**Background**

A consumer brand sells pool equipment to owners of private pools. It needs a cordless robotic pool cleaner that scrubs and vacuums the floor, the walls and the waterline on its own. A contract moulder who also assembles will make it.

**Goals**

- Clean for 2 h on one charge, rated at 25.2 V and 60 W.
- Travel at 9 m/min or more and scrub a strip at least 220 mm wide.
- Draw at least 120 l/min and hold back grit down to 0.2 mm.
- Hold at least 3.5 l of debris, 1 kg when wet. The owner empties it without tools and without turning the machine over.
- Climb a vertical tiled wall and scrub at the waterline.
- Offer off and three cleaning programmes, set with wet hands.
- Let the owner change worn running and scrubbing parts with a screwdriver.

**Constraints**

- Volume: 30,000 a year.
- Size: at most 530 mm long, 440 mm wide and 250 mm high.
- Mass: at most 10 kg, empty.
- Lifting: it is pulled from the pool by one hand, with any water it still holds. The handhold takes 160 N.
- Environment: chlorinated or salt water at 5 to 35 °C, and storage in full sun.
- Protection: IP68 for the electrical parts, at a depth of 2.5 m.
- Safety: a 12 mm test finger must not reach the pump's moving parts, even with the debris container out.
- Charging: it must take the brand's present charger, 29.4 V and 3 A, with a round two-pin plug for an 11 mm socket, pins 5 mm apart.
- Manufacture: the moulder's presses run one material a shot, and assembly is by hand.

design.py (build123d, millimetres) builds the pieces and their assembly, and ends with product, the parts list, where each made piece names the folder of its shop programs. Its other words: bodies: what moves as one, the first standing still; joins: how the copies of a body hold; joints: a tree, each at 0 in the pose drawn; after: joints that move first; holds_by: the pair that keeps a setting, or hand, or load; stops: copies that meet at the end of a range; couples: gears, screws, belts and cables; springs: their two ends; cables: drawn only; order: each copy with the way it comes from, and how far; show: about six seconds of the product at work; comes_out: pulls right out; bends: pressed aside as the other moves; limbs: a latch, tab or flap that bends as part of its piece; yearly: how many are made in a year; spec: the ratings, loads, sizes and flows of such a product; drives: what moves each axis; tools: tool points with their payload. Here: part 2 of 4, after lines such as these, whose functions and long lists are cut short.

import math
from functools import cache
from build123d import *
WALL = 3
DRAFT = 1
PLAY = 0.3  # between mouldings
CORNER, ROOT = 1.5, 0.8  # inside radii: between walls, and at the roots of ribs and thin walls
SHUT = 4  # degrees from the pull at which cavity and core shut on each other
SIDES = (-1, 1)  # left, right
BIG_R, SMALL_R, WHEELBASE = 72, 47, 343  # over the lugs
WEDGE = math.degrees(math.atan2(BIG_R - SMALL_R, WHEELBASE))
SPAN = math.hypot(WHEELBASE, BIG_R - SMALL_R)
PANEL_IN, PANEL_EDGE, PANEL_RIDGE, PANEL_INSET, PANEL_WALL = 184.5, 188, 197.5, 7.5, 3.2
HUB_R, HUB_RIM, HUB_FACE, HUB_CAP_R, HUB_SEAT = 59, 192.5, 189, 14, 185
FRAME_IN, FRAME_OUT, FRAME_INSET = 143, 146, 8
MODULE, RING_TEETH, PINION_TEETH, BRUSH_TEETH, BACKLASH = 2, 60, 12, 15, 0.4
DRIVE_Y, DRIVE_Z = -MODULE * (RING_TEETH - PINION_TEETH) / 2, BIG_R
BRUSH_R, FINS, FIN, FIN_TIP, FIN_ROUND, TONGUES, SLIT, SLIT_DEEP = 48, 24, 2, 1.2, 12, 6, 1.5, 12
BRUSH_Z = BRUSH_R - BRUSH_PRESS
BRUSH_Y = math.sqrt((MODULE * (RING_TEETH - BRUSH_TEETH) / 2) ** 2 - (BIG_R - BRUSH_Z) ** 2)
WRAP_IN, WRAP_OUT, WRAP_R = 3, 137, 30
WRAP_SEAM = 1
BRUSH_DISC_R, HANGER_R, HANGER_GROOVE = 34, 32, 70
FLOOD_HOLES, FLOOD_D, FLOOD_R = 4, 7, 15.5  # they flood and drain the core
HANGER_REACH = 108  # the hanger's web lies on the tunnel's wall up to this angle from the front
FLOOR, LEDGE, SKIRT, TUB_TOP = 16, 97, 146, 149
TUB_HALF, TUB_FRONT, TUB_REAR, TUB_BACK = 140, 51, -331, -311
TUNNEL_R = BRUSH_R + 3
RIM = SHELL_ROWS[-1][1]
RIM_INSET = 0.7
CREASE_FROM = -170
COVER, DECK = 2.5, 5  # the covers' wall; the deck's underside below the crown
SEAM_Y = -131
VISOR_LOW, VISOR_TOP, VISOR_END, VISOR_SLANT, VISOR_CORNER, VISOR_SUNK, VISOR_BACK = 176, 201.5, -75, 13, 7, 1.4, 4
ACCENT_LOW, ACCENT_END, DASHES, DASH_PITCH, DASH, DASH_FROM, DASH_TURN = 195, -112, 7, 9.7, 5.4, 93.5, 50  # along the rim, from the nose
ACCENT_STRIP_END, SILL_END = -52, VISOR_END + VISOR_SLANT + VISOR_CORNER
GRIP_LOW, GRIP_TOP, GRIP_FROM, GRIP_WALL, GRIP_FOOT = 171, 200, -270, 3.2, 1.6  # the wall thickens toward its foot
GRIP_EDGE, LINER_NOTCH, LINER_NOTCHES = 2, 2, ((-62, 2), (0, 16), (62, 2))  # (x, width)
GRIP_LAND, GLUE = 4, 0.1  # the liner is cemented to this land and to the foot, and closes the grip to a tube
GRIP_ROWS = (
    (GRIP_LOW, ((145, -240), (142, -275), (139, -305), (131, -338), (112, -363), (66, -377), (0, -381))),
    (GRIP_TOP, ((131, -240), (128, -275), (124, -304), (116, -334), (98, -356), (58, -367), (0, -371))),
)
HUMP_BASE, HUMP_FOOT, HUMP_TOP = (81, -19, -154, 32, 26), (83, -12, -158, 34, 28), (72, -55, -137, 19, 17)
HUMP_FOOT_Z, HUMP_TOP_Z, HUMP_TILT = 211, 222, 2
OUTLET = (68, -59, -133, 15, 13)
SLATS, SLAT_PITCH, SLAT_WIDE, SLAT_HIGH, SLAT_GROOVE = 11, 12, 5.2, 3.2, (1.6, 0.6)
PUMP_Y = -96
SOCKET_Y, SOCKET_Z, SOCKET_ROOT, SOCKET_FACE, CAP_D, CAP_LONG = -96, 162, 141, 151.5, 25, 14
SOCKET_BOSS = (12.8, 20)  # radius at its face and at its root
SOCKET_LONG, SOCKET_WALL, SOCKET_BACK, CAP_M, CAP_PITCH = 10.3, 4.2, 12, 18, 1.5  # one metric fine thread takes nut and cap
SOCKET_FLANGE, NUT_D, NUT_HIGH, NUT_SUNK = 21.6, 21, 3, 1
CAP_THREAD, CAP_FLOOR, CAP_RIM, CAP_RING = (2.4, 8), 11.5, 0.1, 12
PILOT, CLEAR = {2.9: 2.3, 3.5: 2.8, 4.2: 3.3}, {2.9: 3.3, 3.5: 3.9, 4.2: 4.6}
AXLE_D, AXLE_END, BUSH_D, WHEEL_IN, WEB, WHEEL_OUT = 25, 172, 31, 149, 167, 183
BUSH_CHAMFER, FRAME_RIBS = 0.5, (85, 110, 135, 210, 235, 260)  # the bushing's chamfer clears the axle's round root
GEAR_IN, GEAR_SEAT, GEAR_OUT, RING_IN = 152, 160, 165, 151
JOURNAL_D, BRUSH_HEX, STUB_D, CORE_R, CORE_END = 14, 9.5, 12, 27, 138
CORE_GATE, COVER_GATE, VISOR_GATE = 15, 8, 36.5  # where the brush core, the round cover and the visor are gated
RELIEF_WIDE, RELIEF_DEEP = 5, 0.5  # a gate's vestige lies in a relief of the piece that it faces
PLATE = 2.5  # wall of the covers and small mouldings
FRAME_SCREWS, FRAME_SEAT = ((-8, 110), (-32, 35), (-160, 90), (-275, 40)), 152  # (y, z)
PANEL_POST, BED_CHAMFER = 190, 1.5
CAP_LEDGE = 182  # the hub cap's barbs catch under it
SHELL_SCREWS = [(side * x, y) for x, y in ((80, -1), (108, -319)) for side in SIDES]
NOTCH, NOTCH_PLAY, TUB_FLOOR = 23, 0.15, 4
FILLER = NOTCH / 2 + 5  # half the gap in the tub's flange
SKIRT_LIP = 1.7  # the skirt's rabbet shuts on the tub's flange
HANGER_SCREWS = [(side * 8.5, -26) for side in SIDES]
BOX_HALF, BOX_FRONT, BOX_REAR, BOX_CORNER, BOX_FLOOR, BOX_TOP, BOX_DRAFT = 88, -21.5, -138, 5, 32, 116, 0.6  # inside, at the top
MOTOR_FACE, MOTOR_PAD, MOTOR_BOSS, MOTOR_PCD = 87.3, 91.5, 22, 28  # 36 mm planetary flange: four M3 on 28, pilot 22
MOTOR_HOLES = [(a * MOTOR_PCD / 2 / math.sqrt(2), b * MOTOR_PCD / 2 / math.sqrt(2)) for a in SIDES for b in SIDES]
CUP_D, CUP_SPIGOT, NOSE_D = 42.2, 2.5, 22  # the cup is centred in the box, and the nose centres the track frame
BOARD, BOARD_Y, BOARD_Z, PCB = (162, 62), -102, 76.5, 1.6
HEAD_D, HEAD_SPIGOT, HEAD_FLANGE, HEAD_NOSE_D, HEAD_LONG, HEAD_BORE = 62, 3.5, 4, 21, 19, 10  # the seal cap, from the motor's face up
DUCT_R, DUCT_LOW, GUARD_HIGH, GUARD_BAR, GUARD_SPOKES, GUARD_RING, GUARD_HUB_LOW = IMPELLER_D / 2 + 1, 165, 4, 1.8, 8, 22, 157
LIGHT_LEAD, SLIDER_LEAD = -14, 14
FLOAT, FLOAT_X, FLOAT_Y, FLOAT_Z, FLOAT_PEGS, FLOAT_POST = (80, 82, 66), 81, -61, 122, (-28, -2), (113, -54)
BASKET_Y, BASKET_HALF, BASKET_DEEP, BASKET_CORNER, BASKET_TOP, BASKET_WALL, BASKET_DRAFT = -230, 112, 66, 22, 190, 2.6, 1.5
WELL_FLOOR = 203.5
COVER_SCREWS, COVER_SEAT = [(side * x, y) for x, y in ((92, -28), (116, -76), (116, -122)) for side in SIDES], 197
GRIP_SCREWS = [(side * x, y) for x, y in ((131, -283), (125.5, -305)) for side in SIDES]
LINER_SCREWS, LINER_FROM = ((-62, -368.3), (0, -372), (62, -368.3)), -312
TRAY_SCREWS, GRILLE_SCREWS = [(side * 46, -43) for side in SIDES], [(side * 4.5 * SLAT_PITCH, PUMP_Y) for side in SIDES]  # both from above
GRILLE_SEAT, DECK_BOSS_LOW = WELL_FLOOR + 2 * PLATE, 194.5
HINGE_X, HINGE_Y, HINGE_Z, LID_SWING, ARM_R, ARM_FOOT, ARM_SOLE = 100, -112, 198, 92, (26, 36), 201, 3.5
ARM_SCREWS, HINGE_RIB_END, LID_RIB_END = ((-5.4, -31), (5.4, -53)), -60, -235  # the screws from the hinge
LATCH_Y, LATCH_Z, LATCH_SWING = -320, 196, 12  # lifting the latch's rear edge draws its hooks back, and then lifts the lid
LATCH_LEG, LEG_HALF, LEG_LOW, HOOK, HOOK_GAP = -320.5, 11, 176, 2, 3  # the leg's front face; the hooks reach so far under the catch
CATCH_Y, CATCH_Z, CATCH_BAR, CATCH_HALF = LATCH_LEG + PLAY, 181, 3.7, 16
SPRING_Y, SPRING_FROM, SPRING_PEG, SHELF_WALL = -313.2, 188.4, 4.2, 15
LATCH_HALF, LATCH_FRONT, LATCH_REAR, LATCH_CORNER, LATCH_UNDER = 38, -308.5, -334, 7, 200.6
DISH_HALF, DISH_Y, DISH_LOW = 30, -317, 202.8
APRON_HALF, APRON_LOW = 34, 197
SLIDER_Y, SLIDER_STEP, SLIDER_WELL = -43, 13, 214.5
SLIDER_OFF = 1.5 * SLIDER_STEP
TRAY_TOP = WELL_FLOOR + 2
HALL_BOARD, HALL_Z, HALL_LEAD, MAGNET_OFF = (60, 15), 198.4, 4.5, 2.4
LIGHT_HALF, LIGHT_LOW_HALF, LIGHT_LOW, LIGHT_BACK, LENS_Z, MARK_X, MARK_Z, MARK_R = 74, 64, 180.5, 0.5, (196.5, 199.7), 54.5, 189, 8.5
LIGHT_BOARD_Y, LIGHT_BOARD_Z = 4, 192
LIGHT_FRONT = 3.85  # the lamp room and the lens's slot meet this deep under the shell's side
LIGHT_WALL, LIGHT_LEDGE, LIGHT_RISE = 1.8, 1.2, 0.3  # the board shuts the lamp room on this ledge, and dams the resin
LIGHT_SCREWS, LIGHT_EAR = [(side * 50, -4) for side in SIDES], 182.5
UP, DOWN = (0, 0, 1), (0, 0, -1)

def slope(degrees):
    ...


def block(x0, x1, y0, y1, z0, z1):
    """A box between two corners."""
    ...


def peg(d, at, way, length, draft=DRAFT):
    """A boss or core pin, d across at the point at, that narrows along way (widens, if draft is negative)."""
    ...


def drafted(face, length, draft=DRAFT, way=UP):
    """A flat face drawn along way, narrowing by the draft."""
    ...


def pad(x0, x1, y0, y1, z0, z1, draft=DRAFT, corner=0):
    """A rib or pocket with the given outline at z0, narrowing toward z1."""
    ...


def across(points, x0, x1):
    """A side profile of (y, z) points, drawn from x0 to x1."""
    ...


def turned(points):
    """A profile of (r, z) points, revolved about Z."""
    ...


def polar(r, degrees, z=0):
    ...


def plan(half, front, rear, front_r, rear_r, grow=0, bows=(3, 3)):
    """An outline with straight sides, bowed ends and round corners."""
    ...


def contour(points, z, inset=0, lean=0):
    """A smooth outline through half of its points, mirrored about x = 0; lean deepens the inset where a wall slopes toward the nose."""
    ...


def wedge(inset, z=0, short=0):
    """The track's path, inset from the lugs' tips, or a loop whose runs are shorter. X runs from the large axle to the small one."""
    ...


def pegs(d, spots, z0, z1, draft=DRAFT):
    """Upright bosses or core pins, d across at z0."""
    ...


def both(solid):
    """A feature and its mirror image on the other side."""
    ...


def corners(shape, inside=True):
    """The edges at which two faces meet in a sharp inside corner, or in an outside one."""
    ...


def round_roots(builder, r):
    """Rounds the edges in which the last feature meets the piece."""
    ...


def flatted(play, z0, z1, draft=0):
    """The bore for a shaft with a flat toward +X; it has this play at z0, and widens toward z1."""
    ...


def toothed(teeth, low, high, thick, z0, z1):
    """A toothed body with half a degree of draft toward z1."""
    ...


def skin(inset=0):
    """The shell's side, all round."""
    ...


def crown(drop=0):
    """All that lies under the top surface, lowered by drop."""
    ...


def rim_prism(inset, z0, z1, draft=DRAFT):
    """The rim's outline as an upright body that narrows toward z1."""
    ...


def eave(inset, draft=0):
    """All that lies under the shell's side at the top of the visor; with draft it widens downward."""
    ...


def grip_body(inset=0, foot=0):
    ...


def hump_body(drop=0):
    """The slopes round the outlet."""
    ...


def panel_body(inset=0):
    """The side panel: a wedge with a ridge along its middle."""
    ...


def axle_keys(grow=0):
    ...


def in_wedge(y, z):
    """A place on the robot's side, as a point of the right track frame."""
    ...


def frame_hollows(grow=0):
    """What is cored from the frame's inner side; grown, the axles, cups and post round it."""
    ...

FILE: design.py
def make_right_frame():
    """It floats on the tub's bosses and is centred by the drive's nose, which sets the mesh of pinion and ring."""
    brush, spots = in_wedge(BRUSH_Y, BRUSH_Z), [in_wedge(y, z) for y, z in FRAME_SCREWS]
    with BuildPart() as frame:
        extrude(Face(wedge(FRAME_INSET, FRAME_IN)), amount=FRAME_OUT - FRAME_IN, dir=UP)
        rim = drafted(Face(wedge(FRAME_INSET + 2, FRAME_OUT)), 14) - drafted(Face(wedge(FRAME_INSET + 4.2, FRAME_OUT + 15)), 16, way=DOWN)
        add(rim & pad(BIG_R - 8, SPAN - SMALL_R + 2, -80, 80, FRAME_OUT - 1, FRAME_OUT + 20))
        fillet(corners(frame), ROOT)
        add([pad(x - 1.2, x + 1.2, -(half := BIG_R - FRAME_INSET - 3.5 - x * slope(WEDGE)), half, FRAME_OUT - 1, FRAME_OUT + 13) for x in FRAME_RIBS])
        add(drafted(Face(wedge(FRAME_INSET + 3, FRAME_OUT)), 1) & pad(BIG_R - 2, SPAN - SMALL_R, -80, 80, FRAME_OUT - 1, FRAME_OUT + 2))
        fillet([edge for edge in corners(frame) if edge.center().Z > FRAME_OUT + 0.9 and FRAME_RIBS[0] - WALL < edge.center().X < FRAME_RIBS[-1] + WALL], ROOT)
        add([*frame_hollows(WALL), peg(JOURNAL_D + 6, (*brush, FRAME_IN + 1), UP, GEAR_IN - 0.5 - FRAME_IN - 1)])
        round_roots(frame, BUSH_CHAMFER)
        with Locations((0, 0), (SPAN, 0)):
            add(axle_keys())
        add(frame_hollows(), mode=Mode.SUBTRACT)
        add(peg(9, (0, 0, AXLE_END - 1), DOWN, 14))
        add([peg(PILOT[4.2], (0, 0, AXLE_END + 1), DOWN, 17, 0), *pegs(3, [(0, -7), (0, 7)], AXLE_END + 1, AXLE_END - WALL - 1, 0), peg(CLEAR[4.2], (SPAN, 0, AXLE_END + 1), DOWN, 5, 0)], mode=Mode.SUBTRACT)
        add([*pegs(5, spots, FRAME_SEAT - 1, FRAME_SEAT + 4, 0), peg(4.4, (PANEL_POST, 0, WHEEL_OUT + 1), DOWN, 5, 0)], mode=Mode.SUBTRACT)
        add([peg(JOURNAL_D + 0.5, (*brush, FRAME_IN - 1), UP, 12, 0.5), peg(NOSE_D + 0.2, (*in_wedge(DRIVE_Y, DRIVE_Z), FRAME_IN - 1), UP, 5, 0)], mode=Mode.SUBTRACT)
    return frame.part


def make_left_frame():
    with BuildPart() as frame:
        add(mirror(make_right_frame(), Plane.XZ, mode=Mode.PRIVATE))
    return frame.part


def panel_recess(grow=0):
    """The bed of the round cover and the cup that reaches the axle."""
    r, top = HUB_R + PLAY + grow, PANEL_RIDGE
    return turned([(0, AXLE_END + 2 * PLATE - grow), (14 + grow, AXLE_END + 2 * PLATE - grow), (14.3 + grow, HUB_SEAT - grow), (r, HUB_SEAT - grow), (r + 0.2, top), (0, top)])


def make_side_panel():
    with BuildPart() as bed:
        add(panel_recess(PLATE))
        chamfer(bed.edges().filter_by(GeomType.CIRCLE).group_by(Axis.Z)[-2].sort_by(SortBy.RADIUS)[-1], BED_CHAMFER)  # clears the large wheel's rim
    with BuildPart() as panel:
        add(panel_body())
        add(panel_body(PANEL_WALL), mode=Mode.SUBTRACT)
        inside = panel_body(1) + block(-100, 500, -100, 100, AXLE_END - 1, PANEL_IN)
        add(bed.part & inside)
        add(turned([(BUSH_D / 2 + 3, AXLE_END), (BUSH_D / 2 + 3.4, PANEL_RIDGE), (BUSH_D / 2 + 0.6, PANEL_RIDGE), (BUSH_D / 2 + 1, AXLE_END)]).moved(Pos(SPAN, 0)) & inside)  # keeps the small wheel on
        add([boss & inside for boss in (peg(8.4, (SPAN, 0, AXLE_END), UP, 30, -0.6), peg(4, (PANEL_POST, 0, WHEEL_OUT - 3), UP, 20, -0.6))])
        add([panel_recess(), peg(CLEAR[4.2], (0, 0, AXLE_END), UP, 10, 0), peg(4.4, (40, 0, HUB_SEAT + 1), DOWN, 5, 0), peg(PILOT[4.2], (SPAN, 0, AXLE_END - 1), UP, 22, 0)], mode=Mode.SUBTRACT)
        add(peg(RELIEF_WIDE, (COVER_GATE, 0, AXLE_END + 2 * PLATE), DOWN, RELIEF_DEEP), mode=Mode.SUBTRACT)
    return panel.part


def hub_windows():
    return both(pad(10, 14.5, -3.2, 3.2, AXLE_END + 2 * PLATE, CAP_LEDGE))


def make_round_cover():
    well = AXLE_END + 2 * PLATE
    with BuildPart() as cover:
        with BuildSketch(Plane.XZ) as section:
            Polygon((CLEAR[4.2] / 2, well), (13.4, well), (13.6, HUB_FACE - 2), (HUB_R - 8.5, HUB_FACE - 3), (HUB_R - 4.2, HUB_RIM - 3), (HUB_R - 2.3, HUB_FACE - 1), (HUB_R - 2.2, HUB_SEAT), (HUB_R, HUB_SEAT),
                    (HUB_R - 0.1, HUB_FACE), (HUB_R - 3.2, HUB_RIM), (HUB_R - 5, HUB_RIM), (HUB_R - 10, HUB_FACE - 0.5), (11, HUB_FACE + 0.5), (10.9, well + PLATE), (CLEAR[4.2] / 2, well + PLATE), align=None)
            fillet(section.vertices().filter_by_position(Axis.X, HUB_R - 10.1, HUB_R - 9.9), 6)
        revolve(axis=Axis.Z)
        with BuildSketch(Plane.XY.offset(HUB_FACE - 1)):  # three ribs
            with PolarLocations(39, 3, 180):
                SlotOverall(30, 7)
        extrude(amount=3, taper=30)
        add(peg(4, (40, 0, HUB_FACE - 2), DOWN, 4.5))  # clocks it
        add(hub_windows(), mode=Mode.SUBTRACT)
    return cover.part


def make_hub_cap():
    seat = HUB_FACE + 0.5
    grooves = [point for r in range(11, 1, -2) for point in ((r + 0.4, seat + 1.8), (r, seat + 1.5), (r - 0.4, seat + 1.8))]
    with BuildPart() as cap:
        with BuildSketch(Plane.XZ):
            Polygon((0, seat), (HUB_CAP_R, seat), (HUB_CAP_R, seat + 0.6), (HUB_CAP_R - 1.5, seat + 1.8), *grooves, (0, seat + 1.8), align=None)
        revolve(axis=Axis.Z)
        add(turned([(9.4, seat), (9.5, seat - 2.5), (10.4, seat - 2.5), (10.8, seat - 1.5), (10.85, seat)]) & block(-6, 6, -12, 12, seat - 3, seat))  # pilot
        with BuildSketch(Plane.XZ):  # two snap legs
            leg = Polygon((9.1, seat), (9.3, CAP_LEDGE - 2.2), (10.2, CAP_LEDGE - 2.2), (11.25, CAP_LEDGE - 0.4), (11.25, CAP_LEDGE - 0.1), (10.3, CAP_LEDGE - 0.1), (10.3, seat), align=None)
            mirror(leg, Plane.YZ)
        extrude(amount=2.5, both=True)
    return cap.part


def gear(teeth, bore, hub_r, screw):
    """A gear for the wheel's ring, with a blind bore and a sunk end screw."""
    pitch = MODULE * teeth / 2
    root = pitch - 1.25 * MODULE
    with BuildPart() as wheel:
        add(toothed(teeth, root, pitch + MODULE, (math.pi * MODULE - BACKLASH) / 2, GEAR_IN, GEAR_OUT))
        add(turned([(hub_r, GEAR_IN), (root - 1.8, GEAR_IN), (root - 1.95, GEAR_SEAT - 1), (hub_r + 0.15, GEAR_SEAT - 1)]), mode=Mode.SUBTRACT)
        add([bore, peg(screw, (0, 0, GEAR_SEAT - 1), UP, 5, 0), peg(2 * root - 4, (0, 0, GEAR_OUT), DOWN, GEAR_OUT - GEAR_SEAT - 2)], mode=Mode.SUBTRACT)
    return wheel.part


def hexagon(flats, z0, z1):
    with BuildSketch(Plane.XY.offset(z0)) as s:
        RegularPolygon(flats / 2, 6, major_radius=False)
    return drafted(s.sketch, z1 - z0, 0.6)


def make_pinion():
    return gear(PINION_TEETH, flatted(0.02, GEAR_IN, GEAR_SEAT), 6, 3.4)


def make_brush_gear():
    return gear(BRUSH_TEETH, hexagon(BRUSH_HEX + 0.06, GEAR_IN, GEAR_SEAT), 7.6, CLEAR[3.5])


# The brush


def octagon(inset, z0, z1):
    """The brush core's taper, between two heights."""
    with BuildSketch(Plane.XY.offset(z1)) as s:
        RegularPolygon(CORE_R * math.cos(math.pi / 8) - inset - (CORE_END - z1) * slope(0.5), 8, major_radius=False, rotation=22.5)
    return drafted(s.sketch, z1 - z0, 0.5, DOWN)


def wrap_groove(grow=0):
    """The dovetail along one flat of the core, into which both edges of the wrap are hooked."""
    flat = CORE_R * math.cos(math.pi / 8)
    low, wide = flat - 3.2 - grow, 3.6 + 1.35 * grow
    section = Face(Wire.make_polygon([(x, y, CORE_END + 1) for x, y in ((low, -wide), (flat + 1, -2.3 - grow), (flat + 1, 2.3 + grow), (low, wide))]))
    return drafted(section, CORE_END + 1, -0.6, DOWN)


def make_brush_core():
    start = WRAP_IN - 0.9
    with BuildPart() as core:
        add(octagon(0, start, CORE_END))
        add(octagon(PLATE, start + PLATE, CORE_END + 1) - wrap_groove(2), mode=Mode.SUBTRACT)
        chamfer(core.faces().sort_by(Axis.Z)[-1].inner_wires()[0].edges(), ROOT)  # leads the end piece in, and clears its round root
        add(wrap_groove(), mode=Mode.SUBTRACT)
        add(peg(STUB_D + 5.4, (0, 0, start + 1), UP, 11))
        add(peg(STUB_D + 0.4, (0, 0, start - 1), UP, 16, 0.5), mode=Mode.SUBTRACT)
    return core.part


def make_brush_wrap():
    tongue = (WRAP_OUT - WRAP_IN) / TONGUES
    with BuildPart() as fin:
        with BuildSketch(Plane.XZ) as side:
            Polygon((WRAP_R - 1, WRAP_IN), (BRUSH_R, WRAP_IN), (BRUSH_R, WRAP_OUT), (WRAP_R - 1, WRAP_OUT), align=None)
            fillet(side.vertices().group_by(Axis.X)[-1].sort_by(Axis.Y)[-1], FIN_ROUND)
            with Locations([(BRUSH_R, WRAP_IN + k * tongue) for k in range(1, TONGUES)]):
                Rectangle(2 * SLIT_DEEP, SLIT, mode=Mode.SUBTRACT)
        extrude(amount=FIN / 2, both=True)
        with BuildSketch():
            Polygon((WRAP_R - 1, -FIN / 2), (BRUSH_R + 1, -FIN_TIP / 2), (BRUSH_R + 1, FIN_TIP / 2), (WRAP_R - 1, FIN / 2), align=None)
        extrude(amount=CORE_END, mode=Mode.INTERSECT)
    with BuildPart() as wrap:
        add(peg(2 * WRAP_R, (0, 0, WRAP_IN), UP, WRAP_OUT - WRAP_IN, 0))
        with PolarLocations(0, FINS, 180 / FINS):
            add(fin.part)
        add(octagon(0.04, WRAP_IN - 1, WRAP_OUT + 1) - wrap_groove(), mode=Mode.SUBTRACT)
        add(block(0, BRUSH_R, -WRAP_SEAM / 2, WRAP_SEAM / 2, 0, CORE_END), mode=Mode.SUBTRACT)  # it peels off from here
    return wrap.part


def make_brush_end():
    r, face = JOURNAL_D / 2, FRAME_IN - PLAY
    with BuildPart() as end:
        with BuildSketch(Plane.XZ):
            Polygon((4.3, CORE_END), (BRUSH_DISC_R, CORE_END), (BRUSH_DISC_R - 0.1, face - 0.5), (BRUSH_DISC_R - 2.3, face - 0.5), (BRUSH_DISC_R - 4, CORE_END + PLATE), (r + 4, CORE_END + PLATE), (r + 2.5, face), (r, face),
                    (r - 0.1, GEAR_IN - 0.5), (r - 0.6, GEAR_IN), (0, GEAR_IN), (0, GEAR_IN - 2), (4.1, GEAR_IN - 2), align=None)
        revolve(axis=Axis.Z)
        add(hexagon(BRUSH_HEX, GEAR_IN, GEAR_SEAT))
        add(octagon(PLATE + 0.2, CORE_END - 14, CORE_END))  # drives the core
        fillet([edge for edge in corners(end).filter_by_position(Axis.Z, CORE_END - 0.1, CORE_END + 0.1) if not edge.is_closed], ROOT)
        add(peg(39.4, (0, 0, CORE_END - 15), UP, 15), mode=Mode.SUBTRACT)
        fillet(corners(end).filter_by(GeomType.CIRCLE).group_by(Axis.Z)[0], CORNER)
        add(pad(10, 30, -6.9, 6.9, CORE_END, CORE_END - 15, -DRAFT), mode=Mode.SUBTRACT)  # passes the core's dovetail
        add([peg(PILOT[3.5], (0, 0, GEAR_SEAT + 1), DOWN, 13, 0), *pegs(4, [polar(27.5, a)[:2] for a in (0, 120, 240)], CORE_END - 1, face, 0)], mode=Mode.SUBTRACT)
        with PolarLocations(FLOOD_R, FLOOD_HOLES, 180 / FLOOD_HOLES):
            add(peg(FLOOD_D, (0, 0, CORE_END - 1), UP, PLATE + 2, 0), mode=Mode.SUBTRACT)
    return end.part


def make_brush_hanger():
    """The blue centre piece, drawn where it sits. Its web passes a blow on the brush to the tunnel's roof and wall."""
    half, y = WRAP_IN - 1.2, HANGER_SCREWS[0][1]
    axis, reach = Vector(BRUSH_Y, BRUSH_Z), TUNNEL_R - 0.05
    with BuildPart() as hanger:
        with BuildSketch(Plane.YZ):
            with Locations(axis):
                Circle(HANGER_R)
            with BuildLine():
                roof = CenterArc(axis, reach, HANGER_REACH, 180 - DRAFT - HANGER_REACH)
                heel = (roof @ 1).X - ((roof @ 1).Y - FLOOR) * slope(DRAFT)
                Polyline(roof @ 1, (heel, FLOOR - 1), (y - 7, FLOOR - 1), (y - 7, FLOOR - 5), (heel, FLOOR - 8), (BRUSH_Y, BRUSH_Z - HANGER_R + 2), (BRUSH_Y, BRUSH_Z + HANGER_R - 2), roof @ 0)
            make_face()
        extrude(amount=half, both=True, taper=2)
        with BuildSketch(Plane.XY.offset(BRUSH_Z)) as groove:  # between the two rings of its rim
            with Locations((0, BRUSH_Y + HANGER_R)):
                Polygon((0, -0.7), (1.2, 0.7), (-1.2, 0.7), align=None)
        brush_axis = Axis((0, BRUSH_Y, BRUSH_Z), (1, 0, 0))
        revolve(groove.sketch.rotate(brush_axis, -HANGER_GROOVE), brush_axis, 2 * HANGER_GROOVE, mode=Mode.SUBTRACT)
        near, far, floor = CORE_GATE - RELIEF_WIDE / 2, CORE_GATE + RELIEF_WIDE / 2, half - RELIEF_DEEP
        add(both(brush_place(1) * turned([(near - 1, half), (near, floor), (far, floor), (far + 1, half)])), mode=Mode.SUBTRACT)
        add(both(peg(STUB_D, (half, BRUSH_Y, BRUSH_Z), (1, 0, 0), 11, 0.5)))
        add(both(drafted(Face.make_rect(15, 2.7, Plane(origin=(0, y + 0.5, FLOOR - 1.35), x_dir=(0, 1, 0), z_dir=(1, 0, 0))), 13, 0.5, (1, 0, 0))))
        add([*both(peg(6, (0, BRUSH_Y, BRUSH_Z), (1, 0, 0), 14, -1)), *pegs(CLEAR[3.5], HANGER_SCREWS, FLOOR - 4, FLOOR + 1, 0)], mode=Mode.SUBTRACT)
    return hanger.part


# The shell and what it carries


def grip_room(grow=0):
    """What the shell gives up to the grip."""
    return pad(-200, 200, GRIP_FROM + grow - 0.2, -400, GRIP_LOW - grow, 230, -0.7) - rim_prism(grow - 2.2, 160, 216)


def hump_prism(grow, floor):
    return drafted(Pos(0, 0, 230) * plan(*HUMP_BASE, grow), 230 - floor, 0.6, DOWN)


@cache
def shell_room(share=1):
    """The room under the shell; a smaller share ends inside the wall."""
    deck = (DECK - COVER) * share
    return (skin(WALL * share) & crown(COVER + deck)) - grip_room(WALL * share) - hump_prism(0.7 + deck, WELL_FLOOR - deck)


def round_shell_room():
    """Its corners are round under the grip's step, along the sides and rear of the deck, and round the well."""
    with BuildPart() as room:
        add(shell_room())
        fillet([edge for edge in corners(room, inside=False) if edge.center().Z > TUB_TOP and (edge.center().Y < GRIP_FROM + 2 * WALL or abs(edge.center().X) > HINGE_X)], ROOT)
        fillet([edge for edge in corners(room, inside=False) if abs(edge.center().X) < HINGE_X and HUMP_BASE[2] - 2 * WALL < edge.center().Y < 0], COVER / 2)
    return room.part


def visor_window(gap=0):
    with BuildSketch(Plane.YZ.offset(-200)) as s:
        end, low, top = VISOR_END + 2 * gap, VISOR_LOW + gap, VISOR_TOP - 2 * gap
        Polygon((end, top), (end, ACCENT_LOW), (end + VISOR_SLANT, low), (90, low), (90, top), align=None)
        fillet(s.vertices().group_by(Axis.Y)[0].sort_by(Axis.X)[0], VISOR_CORNER)
    return drafted(s.sketch, 400, 0, (1, 0, 0))


def accent_slots():
    return both(block(110, 200, VISOR_END + 1, ACCENT_END, ACCENT_LOW - 0.1, VISOR_TOP))


def latch_opening():
    return pad(-LATCH_HALF - 7, LATCH_HALF + 7, -290, -327.5, 230, WELL_FLOOR - 8, 0, 2)


def socket_boss():
    """It blends into the shell's side."""
    (face, root), long = SOCKET_BOSS, SOCKET_FACE - SOCKET_ROOT
    with BuildPart() as boss:
        with BuildSketch(Plane.XZ):
            with BuildLine():
                blend = TangentArc((face, 0), (root, -long), tangent=(slope(10), -1))
                Polyline(blend @ 1, (0, -long), (0, 0), blend @ 0)
            make_face()
        revolve(axis=Axis.Z)
    return (SOCKET_PLACE * boss.part) & block(-200, 0, 0, -200, SKIRT, 200)


def socket_pocket():
    """It takes the socket's flange and keeps it from turning; open below."""
    with BuildSketch(Plane.YZ.offset(SOCKET_WALL - SOCKET_FACE)) as s:
        with Locations((SOCKET_Y, SOCKET_Z)):
            Circle(11)
        Polygon((SOCKET_Y - 11, SOCKET_Z), (SOCKET_Y - 11.3, SKIRT), (SOCKET_Y + 11.3, SKIRT), (SOCKET_Y + 11, SOCKET_Z), align=None)
    return drafted(s.sketch, 12, 0, (1, 0, 0))


def apron_prism(grow=0):
    """The outline of the latch's apron, drawn through the shell's rear wall."""
    with BuildSketch(Plane.XZ.offset(-LATCH_Y)) as s:
        Polygon((-APRON_HALF - grow, APRON_LOW - grow), (APRON_HALF + grow, APRON_LOW - grow), (LATCH_HALF - 1.5 + grow, LATCH_UNDER), (1.5 - LATCH_HALF - grow, LATCH_UNDER), align=None)
    return drafted(s.sketch, 20, 0, (0, -1, 0))


def latch_slot():
    return [apron_prism(0.2), block(-LATCH_HALF - 0.6, LATCH_HALF + 0.6, LATCH_Y, LATCH_Y - 20, LATCH_UNDER - 0.2, 230)]


def rib_slots(end=HINGE_Y):
    """For the front cover's inner hinge ribs; they widen toward the ribs' round roots."""
    return both(pad(HINGE_X - 8.3, HINGE_X - 4.5, end, COVER_SCREWS[0][1], HINGE_Z, 230, -SHUT))


def make_shell():
    under = WELL_FLOOR - (DECK - COVER)
    with BuildPart() as shell:
        add(skin())
        add(socket_boss())
        add(crown(), mode=Mode.INTERSECT)
        add(grip_room(), mode=Mode.SUBTRACT)
        fillet(corners(shell).filter_by_position(Axis.Y, -400, GRIP_FROM - WALL), ROOT)  # the ledge that carries the grip
        add(rim_prism(RIM_INSET, 220, 190) - crown(COVER), mode=Mode.SUBTRACT)  # bed of the covers
        add(hump_prism(0.7, WELL_FLOOR), mode=Mode.SUBTRACT)
        add(round_shell_room(), mode=Mode.SUBTRACT)
        rabbet = skin(SKIRT_LIP) & block(-200, 200, 100, -400, SKIRT, TUB_TOP)
        add(rabbet - block(-200, 200, DRIVE_Y - FILLER + NOTCH_PLAY, DRIVE_Y + FILLER - NOTCH_PLAY, SKIRT, TUB_TOP), mode=Mode.SUBTRACT)
        add([tool - eave(7) for tool in (visor_window(), *accent_slots())], mode=Mode.SUBTRACT)
        add((skin(2) & block(-200, 200, SILL_END, 90, VISOR_LOW - 3, VISOR_LOW)) - skin(VISOR_BACK + 2.1))  # sill and lip behind the visor
        add((skin(VISOR_BACK + 0.1) & block(-200, 200, SILL_END, 90, VISOR_LOW - 1, LIGHT_LOW - 0.5)) - skin(VISOR_BACK + 2))
        add(peg(3, (0, VISOR_GATE, VISOR_LOW), DOWN, RELIEF_DEEP), mode=Mode.SUBTRACT)
        crease = Face(Wire.make_polygon([(152, CREASE_FROM, GRIP_LOW), (145.9, CREASE_FROM, GRIP_LOW), (143.5, -228, GRIP_LOW), (140.2, GRIP_FROM - 1, GRIP_LOW), (152, GRIP_FROM - 1, GRIP_LOW)]))
        add(both(Solid.extrude(crease, (3, 0, -6))), mode=Mode.SUBTRACT)
        bosses = [*pegs(7.6, SHELL_SCREWS[:2], TUB_TOP, 215, -0.7), *pegs(6, LIGHT_SCREWS, LIGHT_EAR, 215, -0.7), *pegs(12, COVER_SCREWS, COVER_SEAT - PLATE, 215, -1),
                  *both(peg(4, (*FLOAT_POST, FLOAT_Z + FLOAT[2] + 0.5), UP, 25, -0.7))]
        add([boss & crown(COVER + 1) for boss in bosses] + pegs(7.6, SHELL_SCREWS[2:], TUB_TOP, GRIP_LOW - 1, -0.7))
        add(pegs(6, TRAY_SCREWS + GRILLE_SCREWS, DECK_BOSS_LOW, under + 0.5, -0.7))
        with BuildSketch(Plane.XY.offset(CATCH_Z)):  # the latch's catch, a bar on two arms
            with Locations((0, CATCH_Y + CATCH_BAR)):
                Rectangle(2 * CATCH_HALF, CATCH_BAR + 10.3, align=(Align.CENTER, Align.MAX))
            with Locations((0, CATCH_Y)):
                Rectangle(2 * LEG_HALF + 2, 11, align=(Align.CENTER, Align.MAX), mode=Mode.SUBTRACT)
        extrude(amount=WALL)
        add(both(pad(TUB_HALF, 160, DRIVE_Y - 0.8, DRIVE_Y + 0.8, TUB_TOP + 0.2, VISOR_LOW - 2, -0.5) & skin(1)))  # keep the gear plates down
        openings = [pad(-BASKET_HALF - 6, BASKET_HALF + 6, BASKET_Y - BASKET_DEEP - 4, BASKET_Y + BASKET_DEEP + 4, 230, BASKET_TOP, 0, BASKET_CORNER + 4), latch_opening(), *latch_slot(),
                    *both(pad(HINGE_X - 9, HINGE_X + 9, HINGE_RIB_END + 1.5, -185, 230, 198, 0, 2)), *rib_slots(),
                    peg(2 * DUCT_R + 7, (0, PUMP_Y, under - 1), UP, 5, 0), pad(-HALL_BOARD[0] / 2 - 2.7, HALL_BOARD[0] / 2 + 2.7, SLIDER_Y - 10.2, SLIDER_Y + 10.2, under - 1, WELL_FLOOR + 1, 0)]
        for opening in openings:
            add(opening, mode=Mode.SUBTRACT)
        add(socket_pocket(), mode=Mode.SUBTRACT)
        add([*pegs(PILOT[3.5] + 0.1, SHELL_SCREWS, TUB_TOP, 166, 0.6), *pegs(PILOT[2.9] + 0.1, LIGHT_SCREWS, LIGHT_EAR, 201, 0.6), *pegs(7.4, COVER_SCREWS, COVER_SEAT, 215, -1),
             *pegs(PILOT[2.9], TRAY_SCREWS + GRILLE_SCREWS, DECK_BOSS_LOW - 1, WELL_FLOOR + 1, 0), *pegs(CLEAR[3.5], GRIP_SCREWS, GRIP_LOW - WALL - 1, GRIP_LOW + 1, 0),
             SOCKET_PLACE * peg(CAP_M + 0.2, (0, 0, 0), DOWN, 14, 0), SOCKET_PLACE * peg(NUT_D + 0.4, (0, 0, 0), DOWN, NUT_SUNK, 0)], mode=Mode.SUBTRACT)
        add([*pegs(4, SHELL_SCREWS[:2], 165, 215, -0.7), *pegs(CLEAR[2.9], COVER_SCREWS, COVER_SEAT - 4, COVER_SEAT + 1, 0)], mode=Mode.SUBTRACT)
    return shell.part


def light_outline(grow=0):
    """The light, seen from behind; the sketch's Y is the height."""
    with BuildSketch() as s:
        Polygon((-LIGHT_LOW_HALF, LIGHT_LOW), (LIGHT_LOW_HALF, LIGHT_LOW), (LIGHT_HALF, VISOR_TOP - 0.1), (-LIGHT_HALF, VISOR_TOP - 0.1), align=None)
        fillet(s.vertices().group_by(Axis.Y)[0], 6)
        if grow:
            offset(amount=grow, kind=Kind.INTERSECTION)
    return s.sketch


def light_prism(grow=0, back=LIGHT_BACK):
    """The light's outline, drawn forward from its back."""
    return drafted(Plane.XZ.offset(-back) * light_outline(grow), 45, 0.5, (0, 1, 0))


def light_room(ledge=0):
    """The room for board and resin; with the ledge, the narrower lamp room ahead of it."""
    return Pos(0, 0, LIGHT_RISE) * light_prism(-LIGHT_WALL - ledge, LIGHT_BACK - 0.1)

def accent_blocks(grow=0):
    """The dashes and the bar, as blocks that fan out through the right front corner."""
    line = contour(RIM, 0, -8).edges().sort_by(Axis.X)[-1]
    places = [Pos(line.position_at(DASH_FROM + k * DASH_PITCH, PositionMode.LENGTH)) * Rot(0, 0, -DASH_TURN * k / DASHES) for k in range(DASHES + 1)]
    sizes = [(DASH, -13)] * DASHES + [(80, -60)]
    return [place * pad(-grow, wide + grow, back, 10, ACCENT_LOW - grow, VISOR_TOP - 0.2 + 5 * grow, -DRAFT if grow else DRAFT) for place, (wide, back) in zip(places, sizes)]


def visor_notches():
    return [notch for dash in accent_blocks(0.1) for notch in both(dash)]


def make_visor():
    with BuildPart() as visor:
        add(skin(VISOR_SUNK) & visor_window(0.1))
        add(skin(VISOR_BACK), mode=Mode.SUBTRACT)
        add([light_prism(GLUE), *visor_notches()], mode=Mode.SUBTRACT)
    return visor.part


def make_right_accent():
    band = pad(90, 200, ACCENT_END + 0.2, 30, ACCENT_LOW, VISOR_TOP - 0.2)
    with BuildPart() as accent:
        add(eave(VISOR_BACK + 0.3, DRAFT) & band)  # the strip behind the visor
        add([skin(0.7) & band & dash for dash in accent_blocks()])
        add(eave(VISOR_BACK + 1.6, -DRAFT), mode=Mode.SUBTRACT)
        add(eave(2.8, -DRAFT) & pad(0, 200, ACCENT_STRIP_END, -200, ACCENT_LOW - 1, VISOR_TOP, -DRAFT), mode=Mode.SUBTRACT)
    return accent.part


def make_left_accent():
    with BuildPart() as accent:
        add(mirror(make_right_accent(), Plane.YZ, mode=Mode.PRIVATE))
    return accent.part


def make_light_housing():
    with BuildPart() as marks:
        with BuildSketch(Plane.XZ):
            with Locations((-MARK_X, MARK_Z), (MARK_X, MARK_Z)):
                Ellipse(MARK_R, MARK_R * 0.8)
                Ellipse(MARK_R - 1.6, (MARK_R - 1.6) * 0.8, mode=Mode.SUBTRACT)
        extrude(amount=-50)
    with BuildPart() as light:
        add(light_prism() & skin(1))
        add(light_room() & block(-100, 100, -1, LIGHT_BOARD_Y + PCB, 100, 300), mode=Mode.SUBTRACT)
        add(light_room(LIGHT_LEDGE) & skin(LIGHT_FRONT), mode=Mode.SUBTRACT)
        slot = Face.make_rect(2 * LIGHT_HALF - 9, LENS_Z[1] - LENS_Z[0], Plane(origin=(0, 11, sum(LENS_Z) / 2), x_dir=(1, 0, 0), z_dir=(0, 1, 0)))
        add(drafted(slot, 30, -0.6, (0, 1, 0)) - skin(LIGHT_FRONT), mode=Mode.SUBTRACT)
        fillet([edge for edge in corners(light) if edge.center().Y > 2 * LIGHT_BOARD_Y and edge.center().Z < LENS_Z[0] - 1], ROOT)  # round the lamp room's front
        add(marks.part - skin(1.6), mode=Mode.SUBTRACT)
        add([drafted(Face.make_rect(10, 2, Plane(origin=(x, LIGHT_BACK + 0.4, LIGHT_EAR - 0.95), x_dir=(1, 0, 0), z_dir=(0, -1, 0))), LIGHT_BACK + 5.4 - y, 0.5, (0, -1, 0)) for x, y in LIGHT_SCREWS])
        add(pegs(CLEAR[2.9], LIGHT_SCREWS, LIGHT_LOW - 1, LIGHT_EAR + 1, 0), mode=Mode.SUBTRACT)
    return light.part


def make_light_lens():
    with BuildPart() as lens:
        add(block(-LIGHT_HALF + 4.55, LIGHT_HALF - 4.55, 0, 50, LENS_Z[0] + 0.05, LENS_Z[1] - 0.05) & skin(0.5))
        add(skin(3.8), mode=Mode.SUBTRACT)
    return lens.part


def make_light_board():
    """Cut to the housing's room, with 0.15 of play. Its Y points down."""
    with BuildPart() as board:
        with BuildSketch():
            with Locations(Pos(0, LIGHT_BOARD_Z - LIGHT_RISE) * Rot(0, 0, 180)):
                add(light_outline(-LIGHT_WALL - 0.2))
        extrude(amount=PCB)
    return board.part


def make_light_potting():
    with BuildPart() as resin:
        add(light_room() & block(-100, 100, LIGHT_BACK + 0.6, LIGHT_BOARD_Y, 100, 300))
        add(peg(4.2, (LIGHT_LEAD, 0, MARK_Z), (0, 1, 0), 10, 0), mode=Mode.SUBTRACT)
    return resin.part


def grip_band(z0, z1, insets):
    """The grip's upper outline as an upright body."""
    return Solid.make_loft([contour(GRIP_ROWS[1][1], z, inset) for z, inset in zip((z0, z1), insets)], ruled=True)


def liner_notches(grow=0):
    return [block(x - wide / 2 - grow, x + wide / 2 + grow, LINER_FROM, -400, GRIP_TOP - LINER_NOTCH - grow, GRIP_TOP) for x, wide in LINER_NOTCHES]


def make_grip():
    land = GRIP_TOP - GRIP_LAND
    with BuildPart() as grip:
        add(grip_body())
        fillet(grip.edges().group_by(Axis.Z)[-1].filter_by(GeomType.LINE, reverse=True), GRIP_EDGE)
        add(block(-200, 200, GRIP_FROM - 0.35, -400, 100, 300), mode=Mode.INTERSECT)
        add(grip_body(GRIP_WALL, GRIP_FOOT) & block(-200, 200, 0, -400, GRIP_LOW, land), mode=Mode.SUBTRACT)
        add(grip_band(land, GRIP_TOP, (GRIP_WALL - 0.06, GRIP_WALL)), mode=Mode.SUBTRACT)
        add([(notch & grip_body(1.6)) - grip_band(land, GRIP_TOP, (5.5, 5.4)) for notch in liner_notches()])  # lugs in the liner's notches
        bosses = [*pegs(7, GRIP_SCREWS, GRIP_LOW, GRIP_TOP - 1, -0.7), *pegs(5.8, LINER_SCREWS, GRIP_LOW + PLATE + PLAY, GRIP_TOP - 1, -0.7)]
        add([boss & grip_body(1.2) for boss in bosses])
        pilots = [*pegs(PILOT[3.5] + 0.1, GRIP_SCREWS, GRIP_LOW, GRIP_TOP, 0.6), *pegs(PILOT[2.9] + 0.1, LINER_SCREWS, GRIP_LOW, GRIP_TOP, 0.6)]
        add([pilot & grip_body(2.6) for pilot in pilots], mode=Mode.SUBTRACT)
    return grip.part


def make_grip_liner():
    low = GRIP_LOW + PLAY
    with BuildPart() as liner:
        add(grip_band(low, GRIP_TOP - PLAY, (GRIP_WALL + GLUE - 0.4, GRIP_WALL + GLUE)))
        add(grip_body(GRIP_WALL + GLUE, GRIP_FOOT) & block(-200, 200, 0, -400, low, low + PLATE))  # shuts the grip from below
        add([grip_band(low - 1, GRIP_TOP + 1, (5.9, 5.4)), block(-200, 200, LINER_FROM, 0, 100, 300)], mode=Mode.SUBTRACT)
        fillet(corners(liner), ROOT)
        add([*liner_notches(GLUE), *pegs(CLEAR[2.9], LINER_SCREWS, GRIP_LOW - 1, low + PLATE + 1, 0)], mode=Mode.SUBTRACT)
    return liner.part


def seam(gap):
    """All that lies ahead of the slanted seam between front cover and lid."""
    y, z = SEAM_Y + gap, 211
    return across([(y - 18, z - 20), (y + 18, z + 20), (100, z + 20), (100, z - 20)], -200, 200)


@cache
def top_plate():
    return (rim_prism(RIM_INSET + 0.5, 220, 190) & crown()) - crown(COVER)


def lug(x0, x1, y, z, r, top=215):
    """A hanging eye round a pin along X."""
    with BuildSketch(Plane.YZ.offset(min(x0, x1) - 1)) as s:
        with Locations((y, z)):
            Circle(r)
        Polygon((y - r, z), (y + r, z), (y + r + 0.5, top), (y - r - 0.5, top), align=None)
    return drafted(s.sketch, abs(x1 - x0) + 2, 0, (1, 0, 0)) & pad(x0, x1, y - r - 1, y + r + 1, z - r - 1, top, -0.5)


def make_front_cover():
    eyes = [lug(HINGE_X + s * 5, HINGE_X + s * 7.8, HINGE_Y, HINGE_Z, 4.5) for s in SIDES]
    stop = pad(HINGE_X - 6, HINGE_X + 6, HINGE_Y - 14.5, HINGE_Y - 17.3, HINGE_Z + (ARM_R[1] - ARM_R[0]) / 2, 215, -1)
    ribs = [pad(HINGE_X + s * 5.2, HINGE_X + s * 7.6, HINGE_Y - 16.8, end, HINGE_Z + 1, 215, -0.7) for s, end in zip(SIDES, (COVER_SCREWS[0][1] - 2, HINGE_RIB_END))]
    with BuildPart() as cover:
        add(top_plate() & seam(0.4))
        add(hump_prism(0.6, 200), mode=Mode.SUBTRACT)
        add([side & crown(1) for rib in ribs for side in both(rib)])
        round_roots(cover, ROOT)
        add([feature & crown(1) for feature in (*(e for eye in (*eyes, stop) for e in both(eye)), *pegs(6.8, COVER_SCREWS, COVER_SEAT, 215, -0.7))])
        add([*both(peg(4, (HINGE_X - 9, HINGE_Y, HINGE_Z), (1, 0, 0), 18, 0)), *pegs(PILOT[2.9] + 0.1, COVER_SCREWS, COVER_SEAT - 1, COVER_SEAT + 8.5, 0.6)], mode=Mode.SUBTRACT)
    return cover.part


def arm_screws():
    return [(side * HINGE_X + x, HINGE_Y + y) for side in SIDES for x, y in ARM_SCREWS]


def latch_bay():
    """The lid's cut-out, down to the spring's shelf."""
    return pad(-LATCH_HALF - 0.5, LATCH_HALF + 0.5, LATCH_FRONT - 0.15, -350, SPRING_FROM, 215, -0.5, LATCH_CORNER)


def make_lid():
    feet, start = arm_screws(), HINGE_Y - ARM_R[0] - 1
    taper = across([(start, ARM_FOOT), (start - 40, ARM_FOOT), (LID_RIB_END, ARM_FOOT + 2), (LID_RIB_END, 215), (start, 215)], -200, 200)
    ribs = [pad(x - 0.9, x + 0.9, start - 0.2, LID_RIB_END + 0.2, ARM_FOOT, 215, -0.7) & taper for x, _ in feet]
    ribs += both(pad(59, 61, -190, -270, BASKET_TOP + BASKET_WALL + 0.5, 215, -0.5))
    under = [*pegs(6.2, feet, ARM_FOOT, 215, -0.5), *both(lug(LATCH_HALF + 0.9, LATCH_HALF + 3.7, LATCH_Y, LATCH_Z, 3.6)),
             pad(-SHELF_WALL, SHELF_WALL, LATCH_FRONT - 1, LATCH_FRONT + 2.2, SPRING_FROM - 2.4, 215, -0.5)]
    with BuildPart() as lid:
        add(top_plate() - seam(-0.4))
        add(Pos(0, -1.5) * hump_prism(0.6, 200), mode=Mode.SUBTRACT)
        add([rib & crown(1) for rib in ribs])  # for the arms and the basket
        round_roots(lid, ROOT)
        add([feature & crown(1) for feature in under])  # bosses for the arms, eyes for the latch and a wall for the spring's shelf
        add(latch_bay(), mode=Mode.SUBTRACT)
        add([block(-8, 8, LATCH_FRONT, LATCH_LEG, SPRING_FROM - 2.4, SPRING_FROM), peg(SPRING_PEG, (0, SPRING_Y, SPRING_FROM), UP, 3, 5)])  # carries the spring and stops the latch's leg
        add([*pegs(PILOT[2.9], feet, ARM_FOOT - 1, ARM_FOOT + 7.8, 0), *both(peg(3.25, (LATCH_HALF, LATCH_Y, LATCH_Z), (1, 0, 0), 5, 0))], mode=Mode.SUBTRACT)
    return lid.part


def make_hinge_arm():
    """A gooseneck. Its origin lies on the hinge's axis."""
    start, top, end = LID_SWING - 180, ARM_FOOT - HINGE_Z, ARM_SCREWS[1][1] - 4.5
    with BuildPart() as arm:
        with BuildSketch(Plane.YZ):
            Circle(ARM_R[1])
            Circle(ARM_R[0], mode=Mode.SUBTRACT)
            Polygon((0, top), (-50, top), (-50, -50), polar(50, start)[:2], (0, 0), align=None, mode=Mode.INTERSECT)
            with Locations(polar(sum(ARM_R) / 4, start)[:2]):
                SlotCenterToCenter(sum(ARM_R) / 2 - 0.1, ARM_R[1] - ARM_R[0], rotation=start)
            Polygon((2 - ARM_R[1], top), (end, top), (end, top - 4.5), (4 - ARM_R[1], top - 14), align=None)
        extrude(amount=2.1, both=True)
        add(both(peg(9, (0, 0, 0), (1, 0, 0), 4.7)))
        with BuildSketch(Plane.YZ):
            Polygon((-ARM_R[0] - 0.5, top), (end, top), (end, top - ARM_SOLE), (-ARM_R[0] - 0.5, top - ARM_SOLE), align=None)
        extrude(amount=8.4, both=True, taper=0.6)
        add([*both(peg(4.25, (0, 0, 0), (1, 0, 0), 6, -0.5)), *pegs(CLEAR[2.9], ARM_SCREWS, top - ARM_SOLE - 1, top + 1, 0)], mode=Mode.SUBTRACT)
    return arm.part


def make_latch():
    leg, pivot = LATCH_LEG, Axis((0, LATCH_Y, LATCH_Z), (1, 0, 0))
    with BuildPart() as latch:
        with BuildSketch(Plane.YZ):
            Polygon((LATCH_FRONT, 205.9), (LATCH_REAR + 1.5, 203.8), (LATCH_REAR, 202.8), (LATCH_REAR, LATCH_UNDER), (LATCH_FRONT, LATCH_UNDER), align=None)
        extrude(amount=LATCH_HALF, both=True)
        add(pad(-LATCH_HALF, LATCH_HALF, LATCH_FRONT, LATCH_REAR, LATCH_UNDER, 210, 1, LATCH_CORNER), mode=Mode.INTERSECT)
        add(pad(-LATCH_HALF - 0.2, LATCH_HALF + 0.2, LATCH_FRONT - 0.1, -350, 190, 215, 0, LATCH_CORNER).rotate(pivot, LATCH_SWING), mode=Mode.INTERSECT)  # drawn back, its front lies on the lid
        add(Pos(0, DISH_Y, DISH_LOW) * Rot(-5, 0, 0) * pad(-DISH_HALF, DISH_HALF, 1.5, -17, 0, 4, -45, 4), mode=Mode.SUBTRACT)  # finger scoop
        add((rim_prism(-1.4, LATCH_UNDER + 1, APRON_LOW - 1) - rim_prism(0.6, APRON_LOW - 1, LATCH_UNDER + 1)) & apron_prism())  # shuts the slot in the shell
        add(both(lug(LATCH_HALF - 4.2, LATCH_HALF - 0.6, LATCH_Y, LATCH_Z, 3.6, LATCH_UNDER + 0.5)))
        with BuildSketch(Plane.YZ):  # leg and hooks
            Polygon((leg, LATCH_UNDER + 1), (leg, CATCH_Z - PLAY), (CATCH_Y + HOOK, CATCH_Z - PLAY), (CATCH_Y + HOOK, CATCH_Z - 1), (leg - 0.5, LEG_LOW), (leg - 2, LEG_LOW), (leg - 2.8, CATCH_Z), (leg - 3.2, LATCH_UNDER + 1), align=None)
        add(extrude(amount=LEG_HALF, both=True, mode=Mode.PRIVATE) & pad(-LEG_HALF, LEG_HALF, leg + 5, leg - 5, LATCH_UNDER + 1, LEG_LOW - 1, 0.6))
        add(pad(-HOOK_GAP, HOOK_GAP, leg, leg + 4, LATCH_UNDER, LEG_LOW - 1, -0.6), mode=Mode.SUBTRACT)
        add(peg(SPRING_PEG, (0, SPRING_Y, LATCH_UNDER), DOWN, 3, 5))
        add(both(peg(3, (LATCH_HALF - 5, LATCH_Y, LATCH_Z), (1, 0, 0), 6, 0)), mode=Mode.SUBTRACT)
    return latch.part


def make_latch_spring():
    with BuildPart() as spring:
        with BuildSketch():
            Circle(3)
            Circle(2.4, mode=Mode.SUBTRACT)
        extrude(amount=LATCH_UNDER - SPRING_FROM)
    return spring.part


def slider_stations():
    return [SLIDER_OFF - k * SLIDER_STEP for k in range(4)]


def slider_well(grow=0):
    return pad(-29 - grow, 29 + grow, SLIDER_Y + 10.5 + grow, SLIDER_Y - 7 - grow, 226, SLIDER_WELL - grow, 2, 5 + grow)


def stirrups(half, low, top):
    """The straps under the grille's two screws, or the rooms in them; their open ends lean alike."""
    band = pad(-200, 200, PUMP_Y - 4, PUMP_Y + 4, GRILLE_SEAT - PLATE, HUMP_TOP_Z, -SHUT)
    return [pad(x - half, x + half, y - 10, y + 10, low, top, -0.7) & band for x, y in GRILLE_SCREWS]


def stirrup_rooms():
    """A driver reaches the grille's screws between two slats."""
    return stirrups(3.2, GRILLE_SEAT, HUMP_TOP_Z)


def make_grille():
    top = Pos(0, PUMP_Y, HUMP_TOP_Z) * Rot(HUMP_TILT, 0, 0)
    slats, grooves = [], []
    for k in range(SLATS):
        x = (k - (SLATS - 1) / 2) * SLAT_PITCH
        half = (OUTLET[1] - OUTLET[2]) / 2 + 1.5 - 3 * (x / OUTLET[0]) ** 2 - (2 if k in (0, SLATS - 1) else 0)
        rows = ((SLAT_WIDE - 0.1, half - 0.1, -1.4), (SLAT_WIDE, half, -0.6), (SLAT_WIDE - 0.2, half - 0.1, 0.8), (SLAT_WIDE - 1.2, half - 3.5, SLAT_HIGH))
        slats.append(top * Solid.make_loft([Face.make_rect(w, 2 * h, Plane((x, 0, z))).outer_wire() for w, h, z in rows], ruled=True))
        grooves.append(top * pad(x - SLAT_GROOVE[0] / 2, x + SLAT_GROOVE[0] / 2, 5 - half, half - 5, SLAT_HIGH + 0.1, SLAT_HIGH - SLAT_GROOVE[1], 15))
    with BuildPart() as grille:
        add(hump_body() & drafted(Pos(0, 0, WELL_FLOOR) * plan(*HUMP_BASE), 30, 0.6))
        add(hump_body(PLATE) & drafted(Pos(0, 0, WELL_FLOOR - 1) * plan(*HUMP_BASE, -2.2), 30, 0.6), mode=Mode.SUBTRACT)
        fillet(corners(grille).filter_by_position(Axis.Z, WELL_FLOOR, SLIDER_WELL), CORNER)
        add(slider_well(2) & hump_body(1))
        add([slider_well(), drafted(Pos(0, 0, 215) * plan(*OUTLET), 15, 0)], mode=Mode.SUBTRACT)
        add(block(-SLIDER_OFF - 5, SLIDER_OFF + 5, SLIDER_Y + 3, SLIDER_Y - 5, SLIDER_WELL - 3, SLIDER_WELL + 1), mode=Mode.SUBTRACT)
        add(pegs(1.6, [(x, SLIDER_Y + 6) for x in slider_stations()], SLIDER_WELL, SLIDER_WELL - 0.4), mode=Mode.SUBTRACT)  # position marks
        add([*slats, *stirrups(5, GRILLE_SEAT - PLATE, HUMP_TOP_Z - 1)])  # stirrups for the two screws
        add([*grooves, *stirrup_rooms(), *pegs(CLEAR[2.9], GRILLE_SCREWS, WELL_FLOOR, GRILLE_SEAT, 0)], mode=Mode.SUBTRACT)
    return grille.part


def make_duct():
    """The impeller's barrel. A finger guard shuts its inlet, and the guard's hub centres it on the seal cap."""
    r, floor, guard, hub = DUCT_R, WELL_FLOOR + PLATE, DUCT_LOW + GUARD_HIGH, HEAD_NOSE_D / 2 + 0.2
    with BuildPart() as duct:
        add(drafted(Pos(0, 0, 222) * plan(*OUTLET, 4.6), 222 - WELL_FLOOR, way=DOWN) & hump_body(PLATE + PLAY))
        add(drafted(Pos(0, 0, 223) * plan(*OUTLET, 2.6), 223 - floor, way=DOWN), mode=Mode.SUBTRACT)
        fillet(corners(duct), CORNER)
        with Locations((0, PUMP_Y)):
            add(turned([(r - 1, DUCT_LOW), (r + 2.2, DUCT_LOW), (r + 2.8, WELL_FLOOR + 1), (r - 1, WELL_FLOOR + 1)]))
            round_roots(duct, ROOT)
            add(turned([(0, DUCT_LOW), (r - 0.15, DUCT_LOW), (r + 0.3, floor - 2), (r + 2, floor), (0, floor)]), mode=Mode.SUBTRACT)
            add(turned([(hub + 0.8, GUARD_HUB_LOW), (hub + 2.5, GUARD_HUB_LOW), (hub + 2.65, DUCT_LOW), (hub + 2.55, guard), (hub + 0.15, guard), (hub, GUARD_HUB_LOW + 1)]))
            add(peg(2 * GUARD_RING + GUARD_BAR, (0, 0, DUCT_LOW), UP, GUARD_HIGH, 2) - peg(2 * GUARD_RING - GUARD_BAR, (0, 0, DUCT_LOW), UP, GUARD_HIGH, -2))
            with PolarLocations(0, GUARD_SPOKES):
                add(pad(hub + 1, r + 1, -GUARD_BAR / 2, GUARD_BAR / 2, DUCT_LOW, guard, 2))
        add(pegs(CLEAR[2.9], GRILLE_SCREWS, WELL_FLOOR - 1, floor + 1, 0), mode=Mode.SUBTRACT)
    return duct.part


def make_slider():
    """Drawn at the middle of its slot."""
    low, top = TRAY_TOP + 0.2, SLIDER_WELL - 2.2
    with BuildPart() as slider:
        add(pad(-12, 12, SLIDER_Y + 7, SLIDER_Y - 7, low, top, 0.5))
        add(pad(-8.4, 8.4, SLIDER_Y + 8, SLIDER_Y - 5.6, low, top - 2), mode=Mode.SUBTRACT)
        add([peg(8.6, (0, SLIDER_Y - MAGNET_OFF, low), UP, 5, -0.5), pad(-5, 5, SLIDER_Y + 2.7, SLIDER_Y - 4.7, top - 1, SLIDER_WELL + 0.5, 0.5)])
        with BuildSketch(Plane.YZ):
            with Locations((SLIDER_Y - 1, SLIDER_WELL + 5)):
                fin = Trapezoid(7.4, 12, 86)
            fillet(fin.vertices().group_by(Axis.Y)[-1], 2.5)
        add(extrude(amount=2, both=True, mode=Mode.PRIVATE) & pad(-1.9, 1.9, SLIDER_Y + 4, SLIDER_Y - 6, SLIDER_WELL - 1, SLIDER_WELL + 12))
        add([peg(6.1, (0, SLIDER_Y - MAGNET_OFF, low), UP, 3, 0), peg(4.2, (0, SLIDER_Y - 1.6, low), UP, 7.8), pad(-10.4, 10.4, SLIDER_Y + 5.15, SLIDER_Y + 3.95, low, top - 2.3, 0.5)], mode=Mode.SUBTRACT)  # magnet and detent
    return slider.part


def make_detent():
    y = SLIDER_Y + 4.55
    with BuildPart() as leaf:
        with BuildSketch(Plane.XY.offset(TRAY_TOP + PLAY)):
            with Locations((0, y)):
                Rectangle(20.4, 1)
            with Locations((0, y + 1.55)):
                SlotOverall(3.9, 1.6, rotation=90)
        extrude(amount=4, taper=0.5)
    return leaf.part


def make_switch_tray():
    half, wide = HALL_BOARD[0] / 2 + PLAY, HALL_BOARD[1] / 2 + PLAY
    with BuildPart() as tray:
        with BuildSketch(Plane.XY.offset(WELL_FLOOR)):
            with Locations((0, SLIDER_Y)):
                RectangleRounded(102, 21, 4)
            with Locations(TRAY_SCREWS):
                Circle(CLEAR[2.9] / 2, mode=Mode.SUBTRACT)
        extrude(amount=TRAY_TOP - WELL_FLOOR)
        add([pad(-half - 2, half + 2, SLIDER_Y + s * 7.3, SLIDER_Y + s * 10, TRAY_TOP, TRAY_TOP + 5) for s in SIDES])
        fillet(corners(tray).sort_by_distance((0, SLIDER_Y - 1, TRAY_TOP))[0], 0.5)  # the plain rail; the detent's nose runs along the other
        with BuildSketch(Plane.XY.offset(TRAY_TOP)):  # notches of 100 degrees
            with Locations([(x, SLIDER_Y + 8.3) for x in slider_stations()]):
                Polygon((0, 0), (-1.5 * slope(50), -1.5), (1.5 * slope(50), -1.5), align=None)
        extrude(amount=6, taper=-0.6, mode=Mode.SUBTRACT)
        add(pad(-half - 1.7, half + 1.7, SLIDER_Y - wide - 1.7, SLIDER_Y + wide + 1.7, WELL_FLOOR, HALL_Z - 3))
        add(pad(-half, half, SLIDER_Y - wide, SLIDER_Y + wide, HALL_Z - 3, WELL_FLOOR), mode=Mode.SUBTRACT)
        fillet(corners(tray).filter_by_position(Axis.Z, WELL_FLOOR - 0.1, WELL_FLOOR + 0.1), ROOT)
        add(both(pad(half - 2, half + 0.5, SLIDER_Y - 4, SLIDER_Y + 4, WELL_FLOOR + 0.5, HALL_Z + PCB)))
    return tray.part


def make_slider_board():
    with BuildPart() as board:
        with BuildSketch():
            Rectangle(*HALL_BOARD)
        extrude(amount=PCB)
    return board.part


def make_slider_potting():
    half, wide = HALL_BOARD[0] / 2 + PLAY, HALL_BOARD[1] / 2 + PLAY
    with BuildPart() as resin:
        add(pad(-half, half, SLIDER_Y - wide, SLIDER_Y + wide, HALL_Z - 3, HALL_Z))
        add(peg(4.2, (SLIDER_LEAD, SLIDER_Y + HALL_LEAD, HALL_Z), DOWN, 4, 0), mode=Mode.SUBTRACT)
    return resin.part


def make_charging_cap():
    r, bore, (start, end), seat = CAP_D / 2, (CAP_M - CAP_PITCH) / 2, CAP_THREAD, CAP_RING / 2
    collar = [(seat - 1.2, CAP_FLOOR), (seat - 1.1, CAP_FLOOR - 1), (seat + 0.3, CAP_FLOOR - 1), (seat + 0.15, CAP_FLOOR - 0.6), (seat + 0.35, CAP_FLOOR)]  # the O-ring is stretched into its waist
    with BuildPart() as cap:
        with BuildSketch(Plane.XZ):
            Polygon((10.8, CAP_RIM), (r, CAP_RIM), (r - 0.1, 3), (r - 1.2, 3.6), (r - 1.4, CAP_LONG - 1), (r - 2.4, CAP_LONG), (8, CAP_LONG), (7.4, CAP_LONG - 0.6), (6.4, CAP_LONG - 0.6), (5.8, CAP_LONG), (0, CAP_LONG),
                    (0, CAP_FLOOR), *collar, (bore, CAP_FLOOR), (bore, end), (CAP_M / 2, end), (CAP_M / 2, start), (10.7, start), align=None)
        revolve(axis=Axis.Z)
        with PolarLocations(0, 10):  # grip ribs
            add(pad(r - 2.5, r - PLAY, -2, 2, 2.6, CAP_LONG - 1.4, 2))
    return cap.part


# The motor box and the drives


def box_plan(grow, z):
    return Pos(0, 0, z) * plan(BOX_HALF, BOX_FRONT, BOX_REAR, BOX_CORNER, BOX_CORNER, grow, (0, 0))


def box_body(grow):
    """The room in the motor box, grown into or through its wall."""
    return drafted(box_plan(grow, BOX_TOP), BOX_TOP - BOX_FLOOR + grow, BOX_DRAFT, DOWN)


def drive_holes():
    """Pilot and screw holes of the right gear motor."""
    return [peg(d, (MOTOR_FACE - 0.2, DRIVE_Y + a, DRIVE_Z + b), (1, 0, 0), 6, 0) for d, (a, b) in ((MOTOR_BOSS + 0.1, (0, 0)), *((3.4, spot) for spot in MOTOR_HOLES))]
